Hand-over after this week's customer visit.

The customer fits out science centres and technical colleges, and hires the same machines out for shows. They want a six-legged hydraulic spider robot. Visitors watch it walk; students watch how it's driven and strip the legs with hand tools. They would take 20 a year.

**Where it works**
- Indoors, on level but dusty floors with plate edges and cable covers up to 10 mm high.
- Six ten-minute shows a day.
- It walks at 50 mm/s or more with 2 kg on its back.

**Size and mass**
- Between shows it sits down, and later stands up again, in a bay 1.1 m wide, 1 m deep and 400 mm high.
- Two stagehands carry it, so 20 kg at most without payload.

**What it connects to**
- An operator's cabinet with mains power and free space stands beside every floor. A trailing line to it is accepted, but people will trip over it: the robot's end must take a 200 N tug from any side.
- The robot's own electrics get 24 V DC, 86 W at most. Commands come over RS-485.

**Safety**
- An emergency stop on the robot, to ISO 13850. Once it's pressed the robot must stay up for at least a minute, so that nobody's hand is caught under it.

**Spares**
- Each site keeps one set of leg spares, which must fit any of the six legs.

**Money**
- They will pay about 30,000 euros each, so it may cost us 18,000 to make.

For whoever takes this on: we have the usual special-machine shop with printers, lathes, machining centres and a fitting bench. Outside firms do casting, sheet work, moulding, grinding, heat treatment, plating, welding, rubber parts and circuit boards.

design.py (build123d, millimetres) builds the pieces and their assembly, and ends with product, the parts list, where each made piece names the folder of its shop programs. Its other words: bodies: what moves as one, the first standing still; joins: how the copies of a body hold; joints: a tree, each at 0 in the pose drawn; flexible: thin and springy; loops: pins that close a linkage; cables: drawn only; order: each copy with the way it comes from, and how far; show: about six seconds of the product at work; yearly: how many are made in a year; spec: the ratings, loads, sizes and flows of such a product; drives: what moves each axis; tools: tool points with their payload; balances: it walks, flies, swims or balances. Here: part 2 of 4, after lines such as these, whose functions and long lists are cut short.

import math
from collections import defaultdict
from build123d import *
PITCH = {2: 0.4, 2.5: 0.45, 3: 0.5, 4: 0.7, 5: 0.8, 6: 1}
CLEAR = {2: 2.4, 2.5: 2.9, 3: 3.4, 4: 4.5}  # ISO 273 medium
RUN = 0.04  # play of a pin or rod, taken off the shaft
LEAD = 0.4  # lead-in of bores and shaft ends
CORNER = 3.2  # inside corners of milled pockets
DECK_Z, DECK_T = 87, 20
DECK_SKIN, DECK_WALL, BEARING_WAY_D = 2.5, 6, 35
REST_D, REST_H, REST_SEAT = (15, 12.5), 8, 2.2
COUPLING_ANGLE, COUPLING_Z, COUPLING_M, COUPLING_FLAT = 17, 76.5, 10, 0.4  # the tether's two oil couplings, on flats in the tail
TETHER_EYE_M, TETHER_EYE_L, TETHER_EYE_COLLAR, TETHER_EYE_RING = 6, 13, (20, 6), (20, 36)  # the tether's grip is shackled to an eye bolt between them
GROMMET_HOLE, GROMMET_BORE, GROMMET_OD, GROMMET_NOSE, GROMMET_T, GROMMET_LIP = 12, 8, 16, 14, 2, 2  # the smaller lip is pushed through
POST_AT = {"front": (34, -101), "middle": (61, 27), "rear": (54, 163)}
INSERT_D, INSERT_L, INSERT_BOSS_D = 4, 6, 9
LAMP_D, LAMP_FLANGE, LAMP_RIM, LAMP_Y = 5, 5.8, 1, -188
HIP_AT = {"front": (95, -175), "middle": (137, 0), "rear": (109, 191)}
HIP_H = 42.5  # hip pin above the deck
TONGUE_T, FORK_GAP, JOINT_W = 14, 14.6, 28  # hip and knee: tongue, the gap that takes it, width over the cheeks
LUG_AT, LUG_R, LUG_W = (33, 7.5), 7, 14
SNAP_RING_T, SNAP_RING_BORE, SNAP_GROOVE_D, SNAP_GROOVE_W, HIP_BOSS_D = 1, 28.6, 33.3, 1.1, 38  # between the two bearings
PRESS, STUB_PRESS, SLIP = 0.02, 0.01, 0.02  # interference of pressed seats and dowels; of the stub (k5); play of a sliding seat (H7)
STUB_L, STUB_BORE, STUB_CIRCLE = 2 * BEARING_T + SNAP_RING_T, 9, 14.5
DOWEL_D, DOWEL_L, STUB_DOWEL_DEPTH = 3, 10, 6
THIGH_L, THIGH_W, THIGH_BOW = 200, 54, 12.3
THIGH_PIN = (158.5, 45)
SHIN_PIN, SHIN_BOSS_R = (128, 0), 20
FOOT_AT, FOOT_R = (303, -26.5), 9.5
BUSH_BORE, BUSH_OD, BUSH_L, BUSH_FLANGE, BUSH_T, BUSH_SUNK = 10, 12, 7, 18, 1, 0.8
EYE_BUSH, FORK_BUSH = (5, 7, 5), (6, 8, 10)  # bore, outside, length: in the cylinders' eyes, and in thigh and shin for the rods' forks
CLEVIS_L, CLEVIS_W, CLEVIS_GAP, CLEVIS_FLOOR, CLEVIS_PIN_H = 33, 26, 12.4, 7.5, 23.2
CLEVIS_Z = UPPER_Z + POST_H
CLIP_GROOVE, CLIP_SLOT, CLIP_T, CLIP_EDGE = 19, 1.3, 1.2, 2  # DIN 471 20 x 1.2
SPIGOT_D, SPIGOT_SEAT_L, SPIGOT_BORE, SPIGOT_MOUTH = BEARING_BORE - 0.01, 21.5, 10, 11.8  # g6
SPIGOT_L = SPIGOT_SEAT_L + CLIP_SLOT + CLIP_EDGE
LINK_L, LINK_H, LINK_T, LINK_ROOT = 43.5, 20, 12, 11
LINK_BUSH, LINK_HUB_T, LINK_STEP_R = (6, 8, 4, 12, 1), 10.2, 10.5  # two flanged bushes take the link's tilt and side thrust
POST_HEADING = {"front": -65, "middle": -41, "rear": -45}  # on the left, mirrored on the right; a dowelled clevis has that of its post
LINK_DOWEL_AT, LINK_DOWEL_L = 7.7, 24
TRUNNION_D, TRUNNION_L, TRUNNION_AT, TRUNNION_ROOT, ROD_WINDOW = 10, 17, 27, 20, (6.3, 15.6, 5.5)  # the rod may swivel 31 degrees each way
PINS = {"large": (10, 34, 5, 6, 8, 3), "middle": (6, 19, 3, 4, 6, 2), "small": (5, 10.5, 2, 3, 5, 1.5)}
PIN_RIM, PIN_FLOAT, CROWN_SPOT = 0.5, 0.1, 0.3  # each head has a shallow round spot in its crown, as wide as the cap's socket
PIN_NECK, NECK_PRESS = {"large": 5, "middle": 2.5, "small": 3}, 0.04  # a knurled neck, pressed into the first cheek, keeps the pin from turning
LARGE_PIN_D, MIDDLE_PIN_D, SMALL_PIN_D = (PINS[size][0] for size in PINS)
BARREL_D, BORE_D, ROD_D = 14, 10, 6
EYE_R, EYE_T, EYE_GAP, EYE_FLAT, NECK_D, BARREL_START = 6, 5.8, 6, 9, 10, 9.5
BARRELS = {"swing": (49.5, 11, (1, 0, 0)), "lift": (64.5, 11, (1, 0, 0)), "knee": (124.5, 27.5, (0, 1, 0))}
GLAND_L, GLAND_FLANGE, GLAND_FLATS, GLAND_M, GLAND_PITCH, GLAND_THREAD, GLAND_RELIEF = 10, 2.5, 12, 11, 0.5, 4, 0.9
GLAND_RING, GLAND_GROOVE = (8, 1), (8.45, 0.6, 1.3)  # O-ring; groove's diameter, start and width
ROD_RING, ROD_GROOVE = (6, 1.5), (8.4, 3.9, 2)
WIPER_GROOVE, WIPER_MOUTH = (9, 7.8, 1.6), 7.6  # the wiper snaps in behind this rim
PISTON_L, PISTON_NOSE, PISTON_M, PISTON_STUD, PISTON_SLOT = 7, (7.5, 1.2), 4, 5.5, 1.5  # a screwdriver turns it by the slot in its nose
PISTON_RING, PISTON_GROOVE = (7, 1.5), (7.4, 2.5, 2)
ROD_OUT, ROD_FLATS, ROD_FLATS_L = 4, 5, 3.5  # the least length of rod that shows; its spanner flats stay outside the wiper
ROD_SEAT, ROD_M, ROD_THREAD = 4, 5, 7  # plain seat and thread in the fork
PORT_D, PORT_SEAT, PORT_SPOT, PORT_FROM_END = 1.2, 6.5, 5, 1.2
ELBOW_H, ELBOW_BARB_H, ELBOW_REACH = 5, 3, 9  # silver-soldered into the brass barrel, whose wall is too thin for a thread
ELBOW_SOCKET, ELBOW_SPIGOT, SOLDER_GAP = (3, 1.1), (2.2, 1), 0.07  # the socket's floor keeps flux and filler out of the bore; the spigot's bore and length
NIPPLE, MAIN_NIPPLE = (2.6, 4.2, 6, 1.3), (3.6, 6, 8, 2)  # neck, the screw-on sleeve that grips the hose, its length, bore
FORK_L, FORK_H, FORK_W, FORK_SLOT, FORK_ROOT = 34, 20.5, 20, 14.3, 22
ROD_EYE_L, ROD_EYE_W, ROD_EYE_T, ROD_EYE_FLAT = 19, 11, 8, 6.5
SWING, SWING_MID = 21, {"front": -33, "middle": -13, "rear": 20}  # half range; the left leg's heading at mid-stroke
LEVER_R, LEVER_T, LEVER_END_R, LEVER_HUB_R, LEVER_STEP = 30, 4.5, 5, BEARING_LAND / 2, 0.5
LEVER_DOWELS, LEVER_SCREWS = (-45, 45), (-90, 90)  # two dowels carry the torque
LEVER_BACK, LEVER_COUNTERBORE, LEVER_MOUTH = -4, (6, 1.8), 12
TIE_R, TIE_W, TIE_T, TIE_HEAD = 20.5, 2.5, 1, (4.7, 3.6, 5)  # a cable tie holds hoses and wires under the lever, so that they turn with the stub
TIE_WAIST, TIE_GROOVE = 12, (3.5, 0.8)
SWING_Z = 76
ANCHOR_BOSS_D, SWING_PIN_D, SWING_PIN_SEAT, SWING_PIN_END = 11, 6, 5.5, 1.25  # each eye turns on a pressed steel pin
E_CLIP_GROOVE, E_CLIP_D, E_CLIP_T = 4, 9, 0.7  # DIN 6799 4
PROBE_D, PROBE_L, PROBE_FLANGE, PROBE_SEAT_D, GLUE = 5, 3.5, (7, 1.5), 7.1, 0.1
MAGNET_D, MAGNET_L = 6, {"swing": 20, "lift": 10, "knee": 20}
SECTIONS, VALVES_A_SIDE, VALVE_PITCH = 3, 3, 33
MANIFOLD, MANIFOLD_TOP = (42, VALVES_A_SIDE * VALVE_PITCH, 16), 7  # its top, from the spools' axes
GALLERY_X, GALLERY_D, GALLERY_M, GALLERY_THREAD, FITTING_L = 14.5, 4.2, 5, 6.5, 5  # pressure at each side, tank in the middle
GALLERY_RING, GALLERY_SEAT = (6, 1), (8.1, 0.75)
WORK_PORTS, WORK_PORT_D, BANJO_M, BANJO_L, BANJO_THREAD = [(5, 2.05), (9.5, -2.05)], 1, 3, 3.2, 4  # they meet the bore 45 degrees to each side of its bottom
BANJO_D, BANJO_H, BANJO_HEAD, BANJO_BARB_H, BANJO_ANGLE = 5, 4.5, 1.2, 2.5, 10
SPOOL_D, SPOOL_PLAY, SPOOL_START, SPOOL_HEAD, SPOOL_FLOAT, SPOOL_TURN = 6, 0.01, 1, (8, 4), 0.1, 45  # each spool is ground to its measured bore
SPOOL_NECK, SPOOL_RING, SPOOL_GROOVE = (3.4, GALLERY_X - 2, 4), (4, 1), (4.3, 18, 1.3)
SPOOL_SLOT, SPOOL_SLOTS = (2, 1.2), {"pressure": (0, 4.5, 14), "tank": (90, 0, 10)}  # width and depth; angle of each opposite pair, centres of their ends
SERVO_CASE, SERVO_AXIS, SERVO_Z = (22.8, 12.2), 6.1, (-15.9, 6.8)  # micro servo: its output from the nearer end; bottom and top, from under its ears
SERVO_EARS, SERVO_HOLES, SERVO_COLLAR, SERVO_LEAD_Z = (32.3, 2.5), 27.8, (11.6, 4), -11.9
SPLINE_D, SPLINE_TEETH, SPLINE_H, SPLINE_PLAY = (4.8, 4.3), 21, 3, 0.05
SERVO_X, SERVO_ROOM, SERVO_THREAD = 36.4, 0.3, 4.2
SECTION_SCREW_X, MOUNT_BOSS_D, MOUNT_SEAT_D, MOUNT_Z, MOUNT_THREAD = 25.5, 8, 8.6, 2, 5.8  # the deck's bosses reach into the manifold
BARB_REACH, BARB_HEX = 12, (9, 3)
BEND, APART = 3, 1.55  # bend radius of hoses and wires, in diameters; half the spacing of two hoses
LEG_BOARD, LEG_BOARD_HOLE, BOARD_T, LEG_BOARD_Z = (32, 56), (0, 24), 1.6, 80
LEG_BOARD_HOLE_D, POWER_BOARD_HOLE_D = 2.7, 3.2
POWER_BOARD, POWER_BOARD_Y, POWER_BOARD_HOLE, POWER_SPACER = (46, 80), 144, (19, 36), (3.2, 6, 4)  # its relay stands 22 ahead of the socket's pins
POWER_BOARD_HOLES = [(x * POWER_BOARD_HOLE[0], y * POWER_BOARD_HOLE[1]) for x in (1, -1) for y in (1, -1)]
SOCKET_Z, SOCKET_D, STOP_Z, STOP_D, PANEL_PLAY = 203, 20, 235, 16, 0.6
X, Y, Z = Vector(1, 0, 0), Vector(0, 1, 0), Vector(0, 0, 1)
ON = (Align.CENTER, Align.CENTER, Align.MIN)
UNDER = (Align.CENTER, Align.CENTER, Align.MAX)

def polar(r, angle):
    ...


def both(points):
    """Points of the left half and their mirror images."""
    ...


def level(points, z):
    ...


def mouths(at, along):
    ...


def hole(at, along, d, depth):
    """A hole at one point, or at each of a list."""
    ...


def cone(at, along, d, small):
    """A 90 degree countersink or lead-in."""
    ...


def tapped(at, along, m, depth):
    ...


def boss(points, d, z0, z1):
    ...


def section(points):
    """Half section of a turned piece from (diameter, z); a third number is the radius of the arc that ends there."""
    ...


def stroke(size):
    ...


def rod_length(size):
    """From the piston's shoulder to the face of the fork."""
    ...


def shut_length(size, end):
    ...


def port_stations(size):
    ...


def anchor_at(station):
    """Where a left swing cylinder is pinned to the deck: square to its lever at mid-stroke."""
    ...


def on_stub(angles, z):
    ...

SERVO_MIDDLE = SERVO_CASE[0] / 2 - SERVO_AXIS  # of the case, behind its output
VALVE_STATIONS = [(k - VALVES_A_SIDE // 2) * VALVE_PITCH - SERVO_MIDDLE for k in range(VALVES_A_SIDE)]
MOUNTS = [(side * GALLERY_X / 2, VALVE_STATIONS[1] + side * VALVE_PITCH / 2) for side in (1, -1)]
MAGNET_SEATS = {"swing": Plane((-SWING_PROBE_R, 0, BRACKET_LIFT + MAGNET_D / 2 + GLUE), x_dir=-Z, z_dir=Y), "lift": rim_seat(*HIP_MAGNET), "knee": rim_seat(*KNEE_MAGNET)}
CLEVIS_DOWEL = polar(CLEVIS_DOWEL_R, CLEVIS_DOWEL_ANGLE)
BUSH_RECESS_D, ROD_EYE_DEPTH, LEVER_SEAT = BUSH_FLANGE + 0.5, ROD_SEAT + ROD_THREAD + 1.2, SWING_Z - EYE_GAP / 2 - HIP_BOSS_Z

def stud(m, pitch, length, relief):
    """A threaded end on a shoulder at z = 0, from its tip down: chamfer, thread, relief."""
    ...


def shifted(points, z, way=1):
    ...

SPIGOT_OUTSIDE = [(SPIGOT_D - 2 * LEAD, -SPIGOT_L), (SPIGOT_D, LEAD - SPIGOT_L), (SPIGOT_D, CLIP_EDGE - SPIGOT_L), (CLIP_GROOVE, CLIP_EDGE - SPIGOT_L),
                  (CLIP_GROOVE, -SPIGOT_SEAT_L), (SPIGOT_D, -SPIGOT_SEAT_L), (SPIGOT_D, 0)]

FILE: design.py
def make_clevis():
    with BuildPart() as clevis:
        with BuildSketch(Plane.XZ):
            with Locations((0, CLEVIS_PIN_H)):
                Circle(CLEVIS_L / 2)
                Rectangle(CLEVIS_L, CLEVIS_PIN_H, align=(Align.CENTER, Align.MAX))
        extrude(amount=CLEVIS_W / 2, both=True)
        with Locations((0, 0, CLEVIS_FLOOR)):
            Box(CLEVIS_L, CLEVIS_GAP, 2 * CLEVIS_L, align=ON, mode=Mode.SUBTRACT)
        revolve(section(SPIGOT_OUTSIDE + [(0, 0), (0, -SPIGOT_L)]), Axis.Z)
        hole((0, 0, -SPIGOT_L), Z, SPIGOT_BORE, SPIGOT_L + CLEVIS_FLOOR)
        cone((0, 0, CLEVIS_FLOOR), -Z, SPIGOT_MOUTH, SPIGOT_BORE)
        hole((0, CLEVIS_W / 2, CLEVIS_PIN_H), -Y, MIDDLE_PIN_D, CLEVIS_W)
        hole((0, CLEVIS_W / 2, CLEVIS_PIN_H + LINK_DOWEL_AT), -Y, DOWEL_D, CLEVIS_W)
        hole(CLEVIS_DOWEL, Z, DOWEL_D, DOWEL_L / 2)
    return clevis.part


def make_link():
    """The clevis pin lies along y at the origin, the cross pin along z."""
    with BuildPart() as link:
        with BuildSketch(Plane.XZ):
            Circle(LINK_H / 2)
            Rectangle(LINK_L + LINK_T / 2, LINK_H, align=(Align.MIN, Align.CENTER))
            with Locations((LINK_L - LINK_ROOT, 0)):
                Rectangle(2 * LINK_H, EYE_GAP, align=(Align.MIN, Align.CENTER), mode=Mode.SUBTRACT)
        extrude(amount=LINK_T / 2, both=True)
        with BuildSketch():
            with Locations((LINK_L, 0)):
                Circle(LINK_T / 2)
                Rectangle(2 * LINK_L, LINK_T, align=(Align.MAX, Align.CENTER))
        extrude(amount=LINK_H / 2, both=True, mode=Mode.INTERSECT)
        hole((0, LINK_T / 2, 0), -Y, LINK_BUSH[1], LINK_T)
        for way in (Y, -Y):
            hole(way * LINK_HUB_T / 2, way, 2 * LINK_STEP_R, LINK_T)
            cone(way * LINK_HUB_T / 2, -way, LINK_BUSH[1] + 4 * LEAD, LINK_BUSH[1])
        hole((LINK_DOWEL_AT, LINK_T / 2, 0), -Y, DOWEL_D - PRESS, LINK_T)
        hole((LINK_L, 0, LINK_H / 2), -Z, SMALL_PIN_D, LINK_H)
    return link.part


def dome(size):
    """A pin's head, from its bearing face to its crown."""
    head, high = PINS[size][1:3]
    rise = high - PIN_RIM
    return [(head, 0), (head, PIN_RIM), (0, high, -((head / 2) ** 2 + rise**2) / (2 * rise))]


def pin_shank(size, grip):
    d, neck, length = PINS[size][0] - RUN, PINS[size][0] + NECK_PRESS, grip + PIN_FLOAT
    return [(d - 2 * LEAD, -length), (d, LEAD - length), (d, -PIN_NECK[size]), (neck, LEAD / 2 - PIN_NECK[size]), (neck, 0)]


def cap_stud(size):
    m, length = PINS[size][3:5]
    return shifted(stud(m, PITCH[m], length, {6: 1.6, 4: 1.3, 3: 0.9}[m]), 0, -1)


def socket_depth(size):
    return 0.8 * PINS[size][5]


def domed_pin(size, grip):
    _, _, high, m, length, spot = PINS[size]
    with BuildPart() as pin:
        revolve(section([(0, -grip - PIN_FLOAT), *pin_shank(size, grip), *dome(size)]), Axis.Z)
        hole((0, 0, high), -Z, spot, CROWN_SPOT)
        tapped((0, 0, -grip - PIN_FLOAT), Z, m, length + 1.5 * PITCH[m])
    return pin.part


def domed_cap(size):
    _, _, high, _, length, key = PINS[size]
    with BuildPart() as cap:
        revolve(section([(0, -length), *cap_stud(size), *dome(size)]), Axis.Z)
        with BuildSketch(Plane.XY.offset(high)):  # for a hexagon key
            RegularPolygon(key / 2, 6, major_radius=False)
        extrude(amount=-socket_depth(size), mode=Mode.SUBTRACT)
    return cap.part


def make_hinge_pin():
    return domed_pin("large", JOINT_W)


def make_clevis_pin():
    return domed_pin("middle", CLEVIS_W)


def make_fork_pin():
    return domed_pin("middle", FORK_W)


def make_cross_pin():
    return domed_pin("small", LINK_H)


def make_lug_pin():
    return domed_pin("small", LUG_W)


def make_large_cap():
    return domed_cap("large")


def make_middle_cap():
    return domed_cap("middle")


def make_small_cap():
    return domed_cap("small")


def lever_plan():
    """Its hub is open at the back, so that it slips over the hoses that leave the stub."""
    with BuildSketch() as plan:
        with Locations((LEVER_BACK, 0)):
            Rectangle(2 * LEVER_HUB_R, 3 * LEVER_HUB_R, align=(Align.MIN, Align.CENTER))
        Circle(LEVER_HUB_R, mode=Mode.INTERSECT)
        with BuildLine():
            flank_at = math.degrees(math.acos((LEVER_HUB_R - LEVER_END_R) / LEVER_R))
            hub, end = ([X * x + polar(r, side * flank_at) for side in (1, -1)] for x, r in ((0, LEVER_HUB_R), (LEVER_R, LEVER_END_R)))
            Polyline(end[0], *hub, end[1])
            ThreePointArc(end[1], (LEVER_R + LEVER_END_R, 0), end[0])
        make_face()
        with Locations((-LEVER_HUB_R / 2, 0)):
            SlotCenterToCenter(LEVER_HUB_R, STUB_BORE, mode=Mode.SUBTRACT)
        for outer, radius in ((True, 3), (False, 1.5)):
            fillet(plan.vertices().filter_by(lambda v: abs(v.X - LEVER_BACK) < 0.01).sort_by(lambda v: abs(v.Y), reverse=outer)[:2], radius)
        with Locations(*[(TIE_R, side * (TIE_WAIST / 2 + CORNER)) for side in (1, -1)]):
            Circle(CORNER, mode=Mode.SUBTRACT)
    return plan.sketch


def make_swing_lever():
    """Its top, z = 0, lies on the stub's end."""
    with BuildPart() as lever:
        extrude(lever_plan(), LEVER_T, -Z)
        with BuildSketch():
            Circle(2 * LEVER_R)
            Circle(LEVER_HUB_R, mode=Mode.SUBTRACT)
        extrude(amount=-LEVER_STEP, mode=Mode.SUBTRACT)
        with Locations((TIE_R, 0, -LEVER_STEP)):
            Box(TIE_GROOVE[0], 2 * LEVER_HUB_R, TIE_GROOVE[1], align=UNDER, mode=Mode.SUBTRACT)
        boss([(LEVER_R, 0)], 2 * LEVER_END_R, -LEVER_T, LEVER_SEAT)
        hole((LEVER_R, 0, LEVER_SEAT), -Z, SWING_PIN_D, LEVER_T + LEVER_SEAT)
        hole(on_stub(LEVER_DOWELS, 0), -Z, DOWEL_D, LEVER_T)
        hole(on_stub(LEVER_SCREWS, 0), -Z, CLEAR[3], LEVER_T)
        hole(on_stub(LEVER_SCREWS, -LEVER_T), Z, *LEVER_COUNTERBORE)
        cone((0, 0, -LEVER_T), Z, LEVER_MOUTH, STUB_BORE - 1)
    return lever.part


SWING_JOURNAL, E_CLIP_SLOT = SMALL_PIN_D - RUN, E_CLIP_T + 0.05
SWING_PIN_TIP = EYE_GAP + E_CLIP_SLOT + SWING_PIN_END


def swing_pin_outside(stock=0.0):
    """From its tip to its pressed end; stock is left on both diameters for grinding."""
    journal, seat = SWING_JOURNAL + stock, SWING_PIN_D + PRESS + stock
    return [(journal - 2 * LEAD - stock, SWING_PIN_TIP), (journal, SWING_PIN_TIP - LEAD - stock / 2), *groove(journal, E_CLIP_GROOVE, EYE_GAP, E_CLIP_SLOT)[::-1], (journal, 0),
            (seat, 0), (seat, LEAD + stock / 2 - SWING_PIN_SEAT), (seat - 2 * LEAD - stock, -SWING_PIN_SEAT)]


def make_swing_pin():
    """Pressed into deck or lever up to its shoulder, z = 0."""
    with BuildPart() as pin:
        revolve(section([(0, SWING_PIN_TIP), *swing_pin_outside(), (0, -SWING_PIN_SEAT)]), Axis.Z)
    return pin.part


# ================================================================ Cylinders, along z; pins along y
def barrel_outside(size):
    end = BARRELS[size][0] - GLAND_FLANGE
    return [(0, -EYE_R), (NECK_D, math.sqrt(EYE_R**2 - NECK_D**2 / 4), -EYE_R), (NECK_D, BARREL_START), (BARREL_D, BARREL_START), (BARREL_D, end)]


def barrel_inside(size):
    """From the thread's end to the floor."""
    length, floor, _ = BARRELS[size]
    start, core = length - GLAND_FLANGE - GLAND_THREAD, GLAND_M - GLAND_PITCH
    return [(core, start), (core, start - 0.8), (BORE_D, start - 1.3), (BORE_D, floor)]


def barrel(size):
    length, floor, side = BARRELS[size]
    end = length - GLAND_FLANGE
    with BuildPart() as body:
        revolve(section([*barrel_outside(size), (GLAND_M, end), (GLAND_M, end - GLAND_THREAD), *barrel_inside(size), (0, floor)]), Axis.Z)
        with Locations((0, EYE_T / 2 + EYE_R, EYE_FLAT), (0, -EYE_T / 2 - EYE_R, EYE_FLAT)):
            Box(BARREL_D, 2 * EYE_R, EYE_FLAT + EYE_R, align=UNDER, mode=Mode.SUBTRACT)
        hole((0, EYE_R, 0), -Y, EYE_BUSH[1], 2 * EYE_R)
        for z in port_stations(size):
            hole(Vector(side) * PORT_SEAT + Z * z, side, PORT_SPOT, 1)
            hole(Vector(side) * PORT_SEAT + Z * z, -Vector(side), *ELBOW_SOCKET)
            hole(Z * z, side, PORT_D, BARREL_D / 2)
    return body.part


def make_swing_barrel():
    return barrel("swing")


def make_lift_barrel():
    return barrel("lift")


def make_knee_barrel():
    return barrel("knee")


def groove(land, d, start, width):
    return [(land, start), (d, start), (d, start + width), (land, start + width)]


GLAND_NOSE, PISTON_D = BORE_D - RUN, BORE_D - 1.5 * RUN
GLAND_OUTSIDE = [(GLAND_NOSE - 0.6, 0), (GLAND_NOSE, 0.3), *groove(GLAND_NOSE, *GLAND_GROOVE), (GLAND_NOSE, GLAND_L - GLAND_FLANGE - GLAND_THREAD + 0.3),
                 (GLAND_M, GLAND_L - GLAND_FLANGE - GLAND_THREAD + 0.8), *groove(GLAND_M, GLAND_M - 1.4 * GLAND_PITCH, GLAND_L - GLAND_FLANGE - GLAND_RELIEF, GLAND_RELIEF)[:3],
                 (BARREL_D, GLAND_L - GLAND_FLANGE), (BARREL_D, GLAND_L - 0.3), (BARREL_D - 0.6, GLAND_L)]
GLAND_INSIDE = [(ROD_D, 0), *groove(ROD_D, *ROD_GROOVE), *groove(ROD_D, *WIPER_GROOVE)[:3], (WIPER_MOUTH, sum(WIPER_GROOVE[1:])), (WIPER_MOUTH, GLAND_L)]


def flats(across, z, length):
    """Two spanner flats, from z downward."""
    with Locations((0, 0, z)), GridLocations(0, across + BARREL_D, 1, 2):
        Box(BARREL_D, BARREL_D, length, align=UNDER, mode=Mode.SUBTRACT)


def make_gland():
    with BuildPart() as gland:
        revolve(section(GLAND_OUTSIDE + GLAND_INSIDE[::-1]), Axis.Z)
        flats(GLAND_FLATS, GLAND_L, GLAND_FLANGE)
    return gland.part


PISTON_OUTSIDE = [(PISTON_NOSE[0], 0), (PISTON_NOSE[0], PISTON_NOSE[1]), (PISTON_D, PISTON_NOSE[1]), *groove(PISTON_D, *PISTON_GROOVE),
                  (PISTON_D, PISTON_L - PISTON_NOSE[1]), (PISTON_NOSE[0], PISTON_L - PISTON_NOSE[1]), (PISTON_NOSE[0], PISTON_L)]


def make_piston():
    """The threadlocker seals its thread."""
    with BuildPart() as piston:
        revolve(section(PISTON_OUTSIDE + [(PISTON_M, PISTON_L), (PISTON_M, 0)]), Axis.Z)
        Box(BORE_D, PISTON_SLOT, PISTON_NOSE[1], align=ON, mode=Mode.SUBTRACT)
    return piston.part


ROD_INNER_END = [*stud(PISTON_M, PITCH[PISTON_M], PISTON_STUD, 1.3), (ROD_D - RUN - 0.6, 0), (ROD_D - RUN, -0.5)]
ROD_OUTER_END = [*stud(ROD_M, PITCH[ROD_M], ROD_THREAD, 1.3), (ROD_D - RUN - 0.4, 0), (ROD_D - RUN, -0.3)]


def rod(size):
    end = rod_length(size) + ROD_SEAT
    with BuildPart() as part:
        revolve(section([(0, -PISTON_STUD), *shifted(ROD_INNER_END, 0, -1), *shifted(ROD_OUTER_END, end)[::-1], (0, end + ROD_THREAD)]), Axis.Z)
        flats(ROD_FLATS, rod_length(size), ROD_FLATS_L)
    return part.part


def make_swing_rod():
    return rod("swing")


def make_lift_rod():
    return rod("lift")


def make_knee_rod():
    return rod("knee")


def fork_blank(root):
    with BuildPart() as fork:
        with BuildSketch(Plane.XZ):
            Circle(FORK_H / 2)
            Rectangle(FORK_H, FORK_L, align=(Align.CENTER, Align.MAX))
        extrude(amount=FORK_W / 2, both=True)
        with Locations((0, 0, -root)):
            Box(FORK_H, FORK_SLOT, FORK_L + FORK_H, align=ON, mode=Mode.SUBTRACT)
        hole((0, FORK_W / 2, 0), -Y, MIDDLE_PIN_D, FORK_W)
    return fork.part


def make_rod_fork():
    with BuildPart() as fork:
        add(fork_blank(FORK_ROOT))
        hole((0, 0, -FORK_L), Z, ROD_D, ROD_SEAT)
        hole((0, 0, -FORK_L), Z, ROD_M, FORK_L - FORK_ROOT)
    return fork.part


TRUNNION_DEPTH, TRUNNION_SEAT = (FORK_H + TRUNNION_L) / 2 + 0.2, TRUNNION_AT + ROD_SEAT - FORK_L


def rod_window():
    with BuildSketch(Plane.XY.offset(-FORK_L)) as window:
        RectangleRounded(*ROD_WINDOW[:2], 1.6)
    return window.sketch


def make_swivel_fork():
    """Its trunnion goes in from below, the side toward -x."""
    with BuildPart() as fork:
        add(fork_blank(TRUNNION_ROOT))
        hole((-FORK_H / 2, 0, -TRUNNION_AT), X, TRUNNION_D, TRUNNION_DEPTH)
        extrude(rod_window(), ROD_WINDOW[2], Z, mode=Mode.SUBTRACT)
    return fork.part


TRUNNION_END = [(TRUNNION_D - RUN - 2 * LEAD, TRUNNION_L / 2), (TRUNNION_D - RUN, TRUNNION_L / 2 - LEAD)]


def make_trunnion():
    """The rod is screwed in along x."""
    with BuildPart() as trunnion:
        revolve(section([(0, TRUNNION_L / 2), *TRUNNION_END, *shifted(TRUNNION_END, 0, -1)[::-1], (0, -TRUNNION_L / 2)]), Axis.Z)
        hole((TRUNNION_SEAT, 0, 0), -X, ROD_D, TRUNNION_D)
        hole((TRUNNION_SEAT, 0, 0), X, ROD_M, TRUNNION_D)
    return trunnion.part


def make_rod_eye():
    """The end of a swing cylinder's rod."""
    with BuildPart() as eye:
        with BuildSketch(Plane.XZ):
            Circle(ROD_EYE_W / 2)
            Rectangle(ROD_EYE_W, ROD_EYE_L, align=(Align.CENTER, Align.MAX))
        extrude(amount=ROD_EYE_T / 2, both=True)
        with Locations((0, EYE_T / 2 + 1, -ROD_EYE_FLAT), (0, -EYE_T / 2 - 1, -ROD_EYE_FLAT)):
            Box(ROD_EYE_W, 2, ROD_EYE_L, align=ON, mode=Mode.SUBTRACT)
        hole((0, ROD_EYE_T / 2, 0), -Y, EYE_BUSH[1], ROD_EYE_T)
        hole((0, 0, -ROD_EYE_L), Z, ROD_D, ROD_SEAT)
        tapped((0, 0, -ROD_EYE_L), Z, ROD_M, ROD_EYE_DEPTH)
    return eye.part


# ================================================================ Valves and boards
RIB_X, SERVO_POCKET = SERVO_X - SERVO_EARS[1], SERVO_CASE[0] + 2 * SERVO_ROOM
END_RIB, MANIFOLD_BOTTOM = (VALVE_PITCH - SERVO_POCKET) / 2, MANIFOLD_TOP - MANIFOLD[2]
GALLERIES = (GALLERY_X, 0, -GALLERY_X)
PORTS = level(both((x, y + station) for station in VALVE_STATIONS for x, y in WORK_PORTS), MANIFOLD_BOTTOM)


def on_end(xs, end):
    return [(x, end * MANIFOLD[1] / 2, 0) for x in xs]


def servo_screws(side):
    return [(side * RIB_X, y + SERVO_MIDDLE + end * SERVO_HOLES / 2, 0) for y in VALVE_STATIONS for end in (1, -1)]


def make_manifold():
    """One section; each cross bore takes a spool from both sides. Its ribs carry the servos, and two screws draw it onto the next section."""
    wide, long, high = MANIFOLD
    with BuildPart() as manifold:
        with BuildSketch(Plane.XY.offset(MANIFOLD_BOTTOM)):
            Rectangle(2 * RIB_X, long)
            with GridLocations(wide + RIB_X, VALVE_PITCH, 2, VALVES_A_SIDE):
                Rectangle(RIB_X, SERVO_POCKET, mode=Mode.SUBTRACT)
        extrude(amount=high)
        hole(on_end(GALLERIES, 1), -Y, GALLERY_D, long)
        hole(on_end(GALLERIES, -1), Y, *GALLERY_SEAT)
        for end, d in ((1, CLEAR[3]), (-1, 3)):
            hole(on_end(GALLERIES, end), -end * Y, GALLERY_M, GALLERY_THREAD)
            hole(on_end((SECTION_SCREW_X, -SECTION_SCREW_X), end), -end * Y, d, END_RIB)
        hole([(wide / 2, y, 0) for y in VALVE_STATIONS], -X, SPOOL_D, wide)
        for side in (1, -1):
            cone([(side * wide / 2, y, 0) for y in VALVE_STATIONS], -side * X, SPOOL_D + 2 * LEAD, SPOOL_D)
            tapped(servo_screws(side), -side * X, 2, SERVO_THREAD)
        tapped(PORTS, Z, BANJO_M, BANJO_THREAD)
        hole(PORTS, Z, WORK_PORT_D, -MANIFOLD_BOTTOM - 1)
        hole(level(MOUNTS, MANIFOLD_TOP), -Z, CLEAR[3], high)
        hole(level(MOUNTS, MOUNT_Z), Z, MOUNT_SEAT_D, high)
    return manifold.part


def spline_points(play=0.0):
    return [polar((SPLINE_D[k % 2] + play) / 2, 180 * k / SPLINE_TEETH) for k in range(2 * SPLINE_TEETH)]


SPOOL_SHOULDER, SPLINE_TOP = MANIFOLD[0] / 2 + SPOOL_FLOAT, SERVO_Z[1] + SERVO_COLLAR[1] + SPLINE_H
SPOOL_END, SPOOL_SOCKET = SPOOL_SHOULDER + SPOOL_HEAD[1], SERVO_X - SPLINE_TOP - SPOOL_FLOAT

def spool_outside(stock=0.0):
    """From its inner end to its head; stock is left on the lands for grinding."""
    d = SPOOL_D - SPOOL_PLAY + stock
    return [(d - 0.4 - stock, SPOOL_START), (d, SPOOL_START + 0.2 + stock / 2), *groove(d, *SPOOL_NECK), *groove(d, *SPOOL_GROOVE),
            *groove(d, SPOOL_D - 0.6, SPOOL_SHOULDER - 0.9, 0.9)[:3], (SPOOL_HEAD[0], SPOOL_SHOULDER), (SPOOL_HEAD[0], SPOOL_END)]


def make_spool():
    """Its neck lies in the pressure gallery, its inner end in the tank's; z runs outward from the manifold's middle.

    In the middle its lands cover both work ports. A turn either way brings a pressure slot over one and a tank slot over the other.
    """
    with BuildPart() as spool:
        revolve(section([(0, SPOOL_START), *spool_outside(), (0, SPOOL_END)]), Axis.Z)
        for angle, start, end in SPOOL_SLOTS.values():
            for way in (polar(1, angle), polar(-1, angle)):
                with BuildSketch(Plane(way * SPOOL_D / 2 + Z * (start + end) / 2, x_dir=Z, z_dir=way)):
                    SlotCenterToCenter(end - start, SPOOL_SLOT[0])
                extrude(amount=-SPOOL_SLOT[1], mode=Mode.SUBTRACT)
        with BuildSketch(Plane.XY.offset(SPOOL_END)):  # for the servo's 21-tooth spline
            Polygon(*spline_points(SPLINE_PLAY), align=None)
        extrude(amount=SPOOL_SOCKET - SPOOL_END, mode=Mode.SUBTRACT)
    return spool.part


def bare_board(size, holes, d):
    with BuildPart() as board:
        with BuildSketch():
            Rectangle(*size)
            with Locations(*holes):
                Circle(d / 2, mode=Mode.SUBTRACT)
        extrude(amount=BOARD_T)
    return board.part


def make_leg_board():
    return bare_board(LEG_BOARD, [LEG_BOARD_HOLE, (0, -LEG_BOARD_HOLE[1])], LEG_BOARD_HOLE_D)


def make_power_board():
    return bare_board(POWER_BOARD, POWER_BOARD_HOLES, POWER_BOARD_HOLE_D)


# ================================================================ Bought parts
def socket_screw(m, length, head, key):
    """head: the outline of the head, from the shank to the top face."""
    tip = 0.6 * PITCH[m]
    with BuildPart() as screw:
        revolve(section([(0, -length), (m - 2 * tip, -length), (m, tip - length), *head, (0, head[-1][1])]), Axis.Z)
        with BuildSketch(Plane.XY.offset(head[-1][1])):
            RegularPolygon(key / 2, 6, major_radius=False)
        extrude(amount=-0.4 * m, mode=Mode.SUBTRACT)
    return screw.part


def cap_screw(m, length):  # ISO 4762
    d, key = {2: (3.8, 1.5), 3: (5.5, 2.5)}[m]
    return socket_screw(m, length, [(m, 0), (d, 0), (d, 0.9 * m), (d - 0.2 * m, m)], key)


def button_screw(m, length):  # ISO 7380
    d, high, key = {2.5: (4.7, 1.4, 1.5), 3: (5.7, 1.65, 2)}[m]
    return socket_screw(m, length, [(m, 0), (d, 0), (d, 0.15 * high), (1.25 * key, high, -0.5 * d)], key)


def sunk_screw(length):  # ISO 10642 M3
    return socket_screw(3, length, [(3, -1.86), (6.72, 0)], 2)


def sleeve(bore, outside, length):
    with BuildPart() as part:
        Cylinder(outside / 2, length, align=ON)
        if bore:
            Hole(bore / 2)
    return part.part


def make_insert():
    with BuildPart() as insert:
        Cylinder(INSERT_D / 2, INSERT_L, align=UNDER)
        Hole(3 / 2)
    return insert.part


def dowel_pin(length):  # ISO 2338
    d, c = DOWEL_D, 0.3
    with BuildPart() as dowel:
        revolve(section([(0, 0), (d - 2 * c, 0), (d, c), (d, length - c), (d - 2 * c, length), (0, length)]), Axis.Z)
    return dowel.part


def flanged_bush(bore, outside, length, flange, t):
    with BuildPart() as bush:
        revolve(section([(bore, t - length), (outside - 0.9, t - length), (outside, t - length + 0.8), (outside, 0), (flange, 0), (flange, t),
                         (bore + 0.6, t), (bore, t - 0.3)]), Axis.Z)
    return bush.part


def make_wiper():
    d, _, width = WIPER_GROOVE
    lip = GLAND_L - WIPER_GROOVE[1] + 0.3
    with BuildPart() as wiper:
        revolve(section([(ROD_D + 0.6, 0), (d, 0), (d, width), (WIPER_MOUTH - 0.1, width), (ROD_D + 0.6, lip), (ROD_D - 0.2, lip), (ROD_D + 0.6, width - 0.4)]), Axis.Z)
    return wiper.part


def make_probe():
    """Its flange lies under z = 0, and its lead leaves the flange's rim."""
    with BuildPart() as probe:
        Cylinder(PROBE_D / 2, PROBE_L, align=ON)
        Cylinder(PROBE_FLANGE[0] / 2, PROBE_FLANGE[1], align=UNDER)
    return probe.part


def make_rubber_foot():
    with BuildPart() as foot:
        Cone(REST_D[1] / 2, REST_D[0] / 2, REST_H, align=UNDER)
        fillet(foot.edges().group_by(Axis.Z)[0], 1)
        hole((0, 0, 0), -Z, CLEAR[3], REST_H)
        hole((0, 0, -REST_SEAT), -Z, 6.8, REST_H)
    return foot.part


def make_eye_bolt():
    (collar, high), (inner, outer) = TETHER_EYE_COLLAR, TETHER_EYE_RING
    with BuildPart() as bolt:
        revolve(section([(0, -TETHER_EYE_L), (TETHER_EYE_M - 1.2, -TETHER_EYE_L), (TETHER_EYE_M, 0.6 - TETHER_EYE_L), (TETHER_EYE_M, 0), (collar, 0),
                         (collar, 0.45 * high), (4.5, high), (0, high)]), Axis.Z)
        with Locations(Plane.XZ.shift_origin((0, 0, outer / 2 + 0.1))):
            Torus((inner + outer) / 4, (outer - inner) / 4)
    return bolt.part


def make_cable_tie():
    """Drawn tight round the lever's waist and the lines under it, with the lever's top at z = 0."""
    half, top, under = TIE_WAIST / 2 + 0.3, -LEVER_STEP - TIE_GROOVE[1], -LEVER_T - 2 * APART
    with BuildPart() as tie:
        with BuildSketch(Plane.YZ):
            Polygon((half, top), (-half, top), (-half, -LEVER_T), (-2 * APART, under), (2 * APART, under), (half, -LEVER_T), align=None)
            inside = offset(amount=0, mode=Mode.PRIVATE)
            offset(amount=TIE_T)
            add(inside, mode=Mode.SUBTRACT)
        extrude(amount=TIE_W / 2, both=True)
        with Locations((0, half + TIE_T / 2, top + TIE_T / 2)):
            Box(*TIE_HEAD, align=(Align.CENTER, Align.MIN, Align.MAX))
    return tie.part


def o_ring(bore, cord):
    with BuildPart() as ring:
        Torus((bore + cord) / 2, cord / 2)
    return ring.part


def make_circlip():
    inner, lug, back, gap = CLIP_GROOVE / 2, 4, 2.6, 3.6
    across = (gap + lug) / 2
    with BuildPart() as ring:
        with BuildSketch():
            with Locations((0, 0.2 * back)):
                Circle(inner + 0.8 * back)
            with Locations((-across, -0.6 * inner), (across, -0.6 * inner)):
                Rectangle(lug, inner + lug, align=(Align.CENTER, Align.MAX))
            Circle(inner + lug, mode=Mode.INTERSECT)
            Circle(inner, mode=Mode.SUBTRACT)
            Rectangle(gap, inner + 2 * lug, align=(Align.CENTER, Align.MAX), mode=Mode.SUBTRACT)
            down = math.sqrt((inner + lug / 2) ** 2 - across**2)
            with Locations((-across, -down), (across, -down)):
                Circle(1, mode=Mode.SUBTRACT)
        extrude(amount=CLIP_T)
    return ring.part


def make_e_clip():
    with BuildPart() as clip:
        with BuildSketch():
            Circle(E_CLIP_D / 2)
            Circle(E_CLIP_GROOVE / 2, mode=Mode.SUBTRACT)
            Polygon((0.42 * E_CLIP_GROOVE, 0), (0.42 * E_CLIP_GROOVE, 0.4 * E_CLIP_GROOVE), (0.3 * E_CLIP_D, E_CLIP_D / 2), (-0.3 * E_CLIP_D, E_CLIP_D / 2),
                    (-0.42 * E_CLIP_GROOVE, 0.4 * E_CLIP_GROOVE), (-0.42 * E_CLIP_GROOVE, 0), align=None, mode=Mode.SUBTRACT)
        extrude(amount=E_CLIP_T)
    return clip.part


def make_snap_ring():
    with BuildPart() as ring:
        Cylinder(SNAP_GROOVE_D / 2, SNAP_RING_T)
        Hole(SNAP_RING_BORE / 2)
        Box(SNAP_GROOVE_D, 8, SNAP_RING_T, align=(Align.MIN, Align.CENTER, Align.CENTER), mode=Mode.SUBTRACT)
    return ring.part


def make_grommet():
    with BuildPart() as grommet:
        boss([(0, 0)], GROMMET_OD, 0, GROMMET_LIP)
        boss([(0, 0)], GROMMET_NOSE, -GROMMET_T - GROMMET_LIP, -GROMMET_T)
        fillet(grommet.edges().filter_by(GeomType.CIRCLE), 0.4 * GROMMET_LIP)
        Cylinder(GROMMET_HOLE / 2, GROMMET_T, align=UNDER)
        Hole(GROMMET_BORE / 2)
        fillet(grommet.edges().filter_by(GeomType.CIRCLE).filter_by(lambda edge: abs(edge.radius - GROMMET_BORE / 2) < 0.01), 0.2 * GROMMET_LIP)
    return grommet.part


def panel_nut(d, flats, thick):
    with BuildPart() as nut:
        with BuildSketch():
            RegularPolygon(flats / 2, 6, major_radius=False)
            Circle(d / 2, mode=Mode.SUBTRACT)
        extrude(amount=thick)
    return nut.part


def nipple(at, along, reach, sizes):
    """A hose nipple with its sleeve screwed on, and its passage."""
    neck, outside, length, bore = sizes
    with mouths(at, along):
        Cylinder(neck / 2, reach, align=ON)
        with Locations((0, 0, reach)):
            Cylinder(outside / 2, length, align=UNDER)
    hole(at, along, bore, reach)


def hexagon(flats):
    with BuildSketch() as plan:
        RegularPolygon(flats / 2, 6, major_radius=False)
    return plan.sketch


def make_elbow():
    """Its spigot points down, its nipple along x."""
    with BuildPart() as elbow:
        Cylinder(PORT_SPOT / 2 - 0.1, ELBOW_H, align=ON)
        Cylinder(ELBOW_SOCKET[0] / 2 - SOLDER_GAP, ELBOW_SPIGOT[1], align=UNDER)
        hole((0, 0, 0), -Z, *ELBOW_SPIGOT)
        nipple((0, 0, ELBOW_BARB_H), X, ELBOW_REACH, NIPPLE)
        hole((0, 0, ELBOW_BARB_H + 0.8), -Z, 1.5, ELBOW_H + 1)
    return elbow.part


def make_banjo():
    """Its hollow screw points down, its nipple along x; the nipple is set before the screw is tightened."""
    with BuildPart() as banjo:
        Cylinder(BANJO_D / 2, BANJO_H + BANJO_HEAD, align=ON)
        Cylinder(BANJO_M / 2, BANJO_L, align=UNDER)
        nipple((0, 0, BANJO_BARB_H), X, ELBOW_REACH, NIPPLE)
        hole((0, 0, BANJO_BARB_H + 0.8), -Z, 1.5, BANJO_H + BANJO_L)
        with BuildSketch(Plane.XY.offset(BANJO_H + BANJO_HEAD)):
            RegularPolygon(1, 6, major_radius=False)
        extrude(amount=-BANJO_HEAD, mode=Mode.SUBTRACT)
    return banjo.part


def make_gallery_plug():
    """It is set with thread sealant."""
    with BuildPart() as plug:
        extrude(hexagon(BARB_HEX[0]), BARB_HEX[1], Z)
        Cylinder(GALLERY_M / 2, FITTING_L, align=UNDER)
    return plug.part


def make_hose_barb():
    with BuildPart() as fitting:
        add(make_gallery_plug())
        nipple((0, 0, -FITTING_L), Z, FITTING_L + BARB_REACH, MAIN_NIPPLE)
    return fitting.part


COUPLING_HEX, COUPLING_REACH = (14, 5), 16
COUPLING_NOSES = {"socket": [(11, 5), (11, 8), (13, 8), (13, 19), (12, 20), (7.1, 20), (7.1, 9), (MAIN_NIPPLE[3], 9)],
                  "plug": [(7, 5), (7, 9), (5.6, 10), (7, 11), (7, 15), (6, 16), (MAIN_NIPPLE[3], 16)]}


def coupling(half):
    """One half of a quick coupling, screwed into a wall at z = 0. Only the plug has a poppet, which is left out."""
    with BuildPart() as part:
        extrude(hexagon(COUPLING_HEX[0]), COUPLING_HEX[1], Z)
        revolve(section([(MAIN_NIPPLE[3], COUPLING_HEX[1]), *COUPLING_NOSES[half]]), Axis.Z)
        Cylinder(COUPLING_M / 2, DECK_WALL, align=UNDER)
        nipple((0, 0, COUPLING_HEX[1]), -Z, COUPLING_HEX[1] + COUPLING_REACH, MAIN_NIPPLE)
    return part.part


def make_servo():
    """The underside of its ears lies on z = 0, its output on the z axis; the lead leaves at +x."""
    (bottom, top), (collar, high) = SERVO_Z, SERVO_COLLAR
    with BuildPart() as case:
        with Locations((-SERVO_MIDDLE, 0, bottom)):
            Box(*SERVO_CASE, top - bottom, align=ON)
        with Locations((-SERVO_MIDDLE, 0, 0)):
            Box(SERVO_EARS[0], SERVO_CASE[1], SERVO_EARS[1], align=ON)
        hole([(end * SERVO_HOLES / 2 - SERVO_MIDDLE, 0, 0) for end in (1, -1)], Z, 2.2, SERVO_EARS[1])
        boss([(0, 0)], collar, top, top + high)
        boss([(-6.6, 0)], 5.6, top, top + high)
        hole((0, 0, top + high), -Z, SPLINE_D[0] + 0.1, 2)
    return case.part


def make_servo_output():
    with BuildPart() as output:
        with BuildSketch(Plane.XY.offset(SPLINE_TOP)):
            Polygon(*spline_points(), align=None)
        extrude(amount=-SPLINE_H)
        boss([(0, 0)], SPLINE_D[0] + 0.02, SPLINE_TOP - SPLINE_H - 1.95, SPLINE_TOP - SPLINE_H)
        hole((0, 0, SPLINE_TOP), -Z, 2, SPLINE_H + 1)
    return output.part


def make_lamp():
    with BuildPart() as lamp:
        revolve(section([(0, 0), (LAMP_FLANGE, 0), (LAMP_FLANGE, LAMP_RIM), (LAMP_D, LAMP_RIM), (LAMP_D, 6.1), (0, 8.6, -LAMP_D / 2)]), Axis.Z)
        Box(3, 0.5, 4, align=UNDER)
    return lamp.part


SOCKET_FRONT, SOCKET_BACK, SOCKET_NUT = 13, 13.5, (23, 3)  # GX20


def make_tether_socket():
    with BuildPart() as socket:
        revolve(section([(0, -8.5), (SOCKET_D, -8.5), (SOCKET_D, -2.5), (24, -2.5), (24, 0), (SOCKET_D, 0), (SOCKET_D, SOCKET_FRONT - LEAD),
                         (SOCKET_D - 2 * LEAD, SOCKET_FRONT), (17, SOCKET_FRONT), (17, 1), (0, 1)]), Axis.Z)
        with Locations((0, 0, -SOCKET_BACK)), Locations((0, 0), *[polar(5.5, 90 + 360 * (k + 0.5) / 7) for k in range(7)]):
            Cylinder(0.75, SOCKET_BACK + SOCKET_FRONT - 2, align=ON)
        with Locations((0, 8.5, 1)):  # keyway
            Box(2.2, 1.2, SOCKET_FRONT, align=ON, mode=Mode.SUBTRACT)
    return socket.part


STOP_COLLAR, STOP_HEAD, STOP_RISE, STOP_TRAVEL, STOP_STEM = (20, 4), (29, 11), 21, 4, 13.1  # emergency stop for a 16 mm hole
STOP_THREAD, STOP_NUT_H, STOP_DEEP, STOP_BLOCK, STOP_TAB, STOP_TAB_PITCH = 9.5, 4, 28, (8.8, 17.8), (2.8, 0.5, 6), 13.3


def make_stop_body():
    with BuildPart() as body:
        Cylinder(STOP_COLLAR[0] / 2, STOP_COLLAR[1], align=ON)
        fillet(body.edges().group_by(Axis.Z)[-1], 1.2)
        Cylinder(STOP_D / 2, STOP_THREAD, align=UNDER)
        hole((0, 0, STOP_COLLAR[1]), -Z, STOP_STEM + 0.3, STOP_TRAVEL + 1)
    return body.part


def make_stop_head():
    with BuildPart() as head:
        with Locations((0, 0, STOP_RISE)):
            Cylinder(STOP_HEAD[0] / 2, STOP_HEAD[1], align=UNDER)
        fillet(head.edges().group_by(Axis.Z)[-1], STOP_HEAD[1] / 2)
        fillet(head.edges().group_by(Axis.Z)[0], 1.5)
        boss([(0, 0)], STOP_STEM, STOP_COLLAR[1] - 0.8, STOP_RISE - 2)
    return head.part


def make_stop_nut():
    with BuildPart() as nut:
        Cylinder(STOP_COLLAR[0] / 2, STOP_NUT_H, align=UNDER)
        with PolarLocations(STOP_COLLAR[0] / 2, 12):
            Cylinder(1, STOP_NUT_H, align=UNDER, mode=Mode.SUBTRACT)
        Hole(STOP_D / 2)
    return nut.part


def make_stop_contacts():
    with BuildPart() as contacts:
        with Locations((0, 0, -STOP_THREAD)):
            Box(STOP_COLLAR[0], STOP_COLLAR[0], 6, align=UNDER)
        fillet(contacts.edges().filter_by(Axis.Z), 2)
        with Locations((0, 0, -STOP_DEEP)), GridLocations(STOP_BLOCK[0], 0, 2, 1):
            Box(STOP_BLOCK[0] - 0.3, STOP_BLOCK[1], STOP_DEEP - STOP_THREAD, align=ON)
            with GridLocations(0, STOP_TAB_PITCH, 1, 2):
                Box(*STOP_TAB, align=UNDER)
    return contacts.part


# ================================================================ Places of all copies, leg by leg
places, bodies = defaultdict(list), defaultdict(list, body=[])
joints, loops, drives, joins, cables = [], [], [], [], []
deck_steps, upper_steps, leg_steps = [], [], []  # order of assembly


def put(piece, place, body="body"):
    places[piece].append(place)
    copy = f"{piece}-{len(places[piece])}"
    bodies[body].append(copy)
    return copy


def frame(at, z, x=None):
    return Location(Plane(at, x_dir=x, z_dir=z))


def xyz(vector):
    return [round(v, 6) for v in Vector(vector)]


def step(copies, way=None, travel=20):
    copies = [copies] if isinstance(copies, str) else list(copies)
    return {"put": copies} if way is None else {"put": copies, "from": xyz(way), "travel": travel}


def group(name, steps, way, travel):
    return [{"group": name, "steps": steps}, step("@" + name, way, travel)]


def joint(name, kind, on, moves, at, axis, **more):
    joints.append({"name": name, "type": kind, "on": on, "moves": moves, "at": xyz(at), "axis": xyz(axis), **more})


def root(f, a):
    """The angle near a at which f is zero."""
    while abs(miss := f(a)) > 1e-8:
        a -= miss * 0.01 / (f(a + 0.01) - miss)
    return a


def corner(a, b, c):
    """The angle between sides a and b of a triangle."""
    return math.degrees(math.acos((a * a + b * b - c * c) / (2 * a * b)))


def pin_up(pin, cap, at, front, grip, fork, body):
    """A domed pin, pressed in from the front, and its cap from behind, screwed home on the pin's end with threadlocker."""
    copy = put(pin, frame(at + front * grip / 2, front), body)
    joins.append([copy, fork, "press"])
    return [step(copy, front, grip + 2), step(put(cap, frame(at - front * (grip / 2 + PIN_FLOAT), -front), body), -front, 10)]


def pressed(piece, place, holder, body):
    copy = put(piece, place, body)
    joins.append([copy, holder, "press"])
    return copy


def bearing(place, body):
    return put("Bearing outer ring", place), put("Bearing inner ring", place, body)


def swing_pivot(centre, way, toward, holder, body):
    """The steps for a swing cylinder's pin, which points the given way, and for its clip, which comes from the side opposite toward."""
    seat = frame(centre - way * EYE_GAP / 2, way, toward.cross(way))
    pin, clip = pressed("Swing pin", seat, holder, body), put("E-clip", seat * Pos(Z=EYE_GAP), body)
    joins.append([clip, pin, "snap"])
    return step(pin, way, 8), {"put": [clip], "path": [xyz(-toward * 8), xyz(way * 15)]}


def bush_up(at, axis, tongue, body, piece="Hinge bush", between=TONGUE_T - 2 * BUSH_SUNK):
    """Bushes are sold oversize for their reamed seats, and drawn as fitted."""
    return [step(pressed(piece, frame(at + way * between / 2, way), tongue, body), way, 12) for way in (axis, -axis)]


def line_eye(piece, length, at, axis, eye, body):
    """A plain bush in the middle of an eye."""
    return step(pressed(piece, frame(at - axis * length / 2, axis), eye, body), axis, length + 5)


def bond(piece, at, way, holder, body):
    copy = put(piece, frame(at, way), body)
    joins.append([copy, holder, "glue"])
    return copy


def bed_magnet(axis, place, holder, body):
    """Its north pole, which is marked, points along the seat's z."""
    seat, length = Plane(place * Location(MAGNET_SEATS[axis])), MAGNET_L[axis]
    return step(bond("Magnet" if axis == "lift" else "Long magnet", seat.origin - seat.z_dir * length / 2, seat.z_dir, holder, body), seat.x_dir, 25)


def cylinder(name, size, foot, tip, reach, end, pin, barbs):
    """A cylinder from its pin at foot to tip, which lies reach beyond the face of the rod's end.

    end: the steps that build this end; barbs: where the two elbows point, in the barrel's axes. They are soldered in before the barrel is reamed and plated.
    Every thread is set with threadlocker, while a spanner holds the rod by its flats.
    """
    length, floor, side = BARRELS[size]
    way, case, ram = (tip - foot).normalized(), name + " barrel", name + " rod"
    at = frame(foot, way, pin.cross(way))
    shoulder, nose = at * Pos(Z=(tip - foot).length - reach - rod_length(size)), at * Pos(Z=length - GLAND_L)
    tube, gland = put(f"{size.title()} barrel", at, case), put("Gland", nose, case)
    shaft, piston = put(f"{size.title()} rod", shoulder, ram), put("Piston", shoulder * Pos(Z=-PISTON_L), ram)
    seals = [put(ring, place * Pos(Z=start + width / 2), body) for ring, place, (_, start, width), body in (
        ("Piston seal", shoulder * Pos(Z=-PISTON_L), PISTON_GROOVE, ram), ("Gland seal", nose, GLAND_GROOVE, case), ("Rod seal", nose, ROD_GROOVE, case))]
    ports = [at * frame(Vector(side) * PORT_SEAT + Z * z, side, barb) for z, barb in zip(port_stations(size), barbs)]
    elbows = [put("Elbow", port, case) for port in ports]
    joins.extend([elbow, tube, "solder"] for elbow in elbows)
    wiper = put("Wiper", nose * Pos(Z=WIPER_GROOVE[1]), case)
    steps = [step(shaft), step(piston, -way, 10), step(seals[0], -way, 10),
             *group(name + " gland", [step(gland), step(seals[1], -way, 6), step(seals[2], way, 9), step(wiper, way, 5)], way, length),
             *group(name + " tube", [step(tube), step(elbows, Plane(ports[0]).z_dir, 8), line_eye("Eye bush", EYE_BUSH[2], foot, pin, tube, case)], -way, length),
             *(group(name + " fork", end, way, 14) if end[1:] else [step(end[0]["put"], way, 14)])]
    out = (tip - foot).length - shut_length(size, reach)
    return {"steps": steps, "at": at, "way": way, "ports": ports, "by": [tube, piston],
            "range": [round(0.05 - out, 2), round(stroke(size) - out - 0.05, 2)]}


class Leg:
    """Where the pins of one leg stand."""

    def __init__(self, name, side, station, heading, rise, foot_lift=0):
        self.name, self.side, self.station, self.heading, self.rise, self.valves = name, side, station, heading, rise, {}
        self.out = polar(1, heading)
        self.axis = self.out.cross(Z)  # of hip and knee; a positive turn lifts
        self.front = self.axis * side
        self.base = self.on_side(*HIP_AT[station], DECK_Z)
        self.hip, self.lug = self.base + Z * HIP_H, self.base + self.out * LUG_AT[0] + Z * LUG_AT[1]
        self.bracket, self.thigh = frame(self.base, Z, self.out), frame(self.hip, self.axis, self.slope(rise))
        self.knee, self.thigh_pin = (self.thigh * Pos(THIGH_L, 0)).position, (self.thigh * Pos(*THIGH_PIN)).position
        fall = root(lambda a: self.knee.Z + self.slope(a).Z * FOOT_AT[0] + self.slope(a + 90).Z * FOOT_AT[1] - FOOT_R - foot_lift, -60)
        self.shin = frame(self.knee, self.axis, self.slope(fall))
        self.shin_pin, self.foot = (self.shin * Pos(*SHIN_PIN)).position, (self.shin * Pos(*FOOT_AT)).position - Z * FOOT_R
        self.post, self.upright = self.on_side(*POST_AT[station], CLEVIS_Z + CLEVIS_PIN_H), station == "rear"
        self.post_way = self.on_side(*polar(1, POST_HEADING[station]))
        self.link_way, self.cross_axis, self.fork_way = self.upright_gimbal() if self.upright else self.flat_gimbal()
        self.cross, self.link_axis = self.post + self.link_way * LINK_L, self.cross_axis.cross(self.link_way)
        self.link, self.clevis = frame(self.post, self.cross_axis, self.link_way), frame(self.post - Z * CLEVIS_PIN_H, Z, self.link_axis.cross(Z))
        self.trunnion = self.thigh_pin - self.fork_way * TRUNNION_AT
        self.lever = frame(self.base - Z * STUB_L, Z, -self.out)
        self.crank, self.anchor = self.base - self.out * LEVER_R + Z * (SWING_Z - DECK_Z), self.on_side(*anchor_at(station), SWING_Z)
        self.to_mid = (side * SWING_MID[station] + 90 * (1 - side) - heading + 180) % 360 - 180
        self.spans = {"swing": (self.crank - self.anchor).length, "lift": (self.trunnion - self.cross).length + TRUNNION_AT, "knee": (self.shin_pin - self.lug).length}

    def upright_gimbal(self):
        """Ways of link, cross pin and fork. The link stands still in its clevis, which turns until the cross pin is square to the cylinder."""
        reach = self.thigh_pin - self.post - Z * LINK_L
        fork = (reach - self.axis * reach.dot(self.axis)).normalized()
        return Z, Z.cross(reach - fork * TRUNNION_AT).normalized(), fork

    def flat_gimbal(self):
        """Ways of link, cross pin and fork. The clevis stands still; link and fork tip into line with the cylinder."""
        pin = Z.cross(self.post_way)
        reach = lambda a: self.thigh_pin - self.slope(a) * TRUNNION_AT - self.post
        way = lambda a: (reach(a) - pin * reach(a).dot(pin)).normalized()
        angle = root(lambda a: self.slope(a + 90).dot(reach(a) - way(a) * LINK_L), 10)
        return way(angle), way(angle).cross(pin), self.slope(angle)

    def moved(self, swing=0, lift=0, foot_lift=0):
        return Leg(self.name, self.side, self.station, self.heading + swing, self.rise + lift, foot_lift)

    def reaching(self, x, y, foot_lift=0):
        """This leg with its foot x outboard of the hip and y behind it."""
        way = self.on_side(x, y, 0)
        swing = (math.degrees(math.atan2(way.Y, way.X)) - self.heading + 180) % 360 - 180
        lift = root(lambda a: (self.moved(0, a, foot_lift).foot - self.base).dot(self.out) - way.length, 0)
        return self.moved(swing, lift, foot_lift)

    def ranges(self):
        ends = lambda size: (shut_length(size, FORK_L), shut_length(size, FORK_L) + stroke(size))
        knee = lambda length: corner((self.knee - self.lug).length, SHIN_PIN[0], length)
        return {"swing": [round(self.to_mid - SWING, 1), round(self.to_mid + SWING, 1)],
                "lift": [round(root(lambda a: self.moved(lift=a).spans["lift"] - end, 0), 1) for end in ends("lift")[::-1]],
                "knee": [round(knee(end) - knee(self.spans["knee"]), 1) for end in ends("knee")]}

    def on_side(self, x, y, z):
        return Vector(self.side * x, y, z)

    def slope(self, angle):
        return self.out * math.cos(math.radians(angle)) + Z * math.sin(math.radians(angle))


def toward_front(axis):
    """Pins go in from the front left, caps from behind."""
    return axis if axis.dot(Vector(1, -2, 1)) > 0 else -axis


OIL_BAR, LINE_BAR, ROD_SPEED = 40, 100, 80  # mm/s of one cylinder, at 0.4 l/min; the tether feeds about three at this speed, or all in a walk
PUSH, PULL = (round(OIL_BAR / 10 * math.pi / 4 * (BORE_D**2 - rod**2)) for rod in (0, ROD_D))  # N
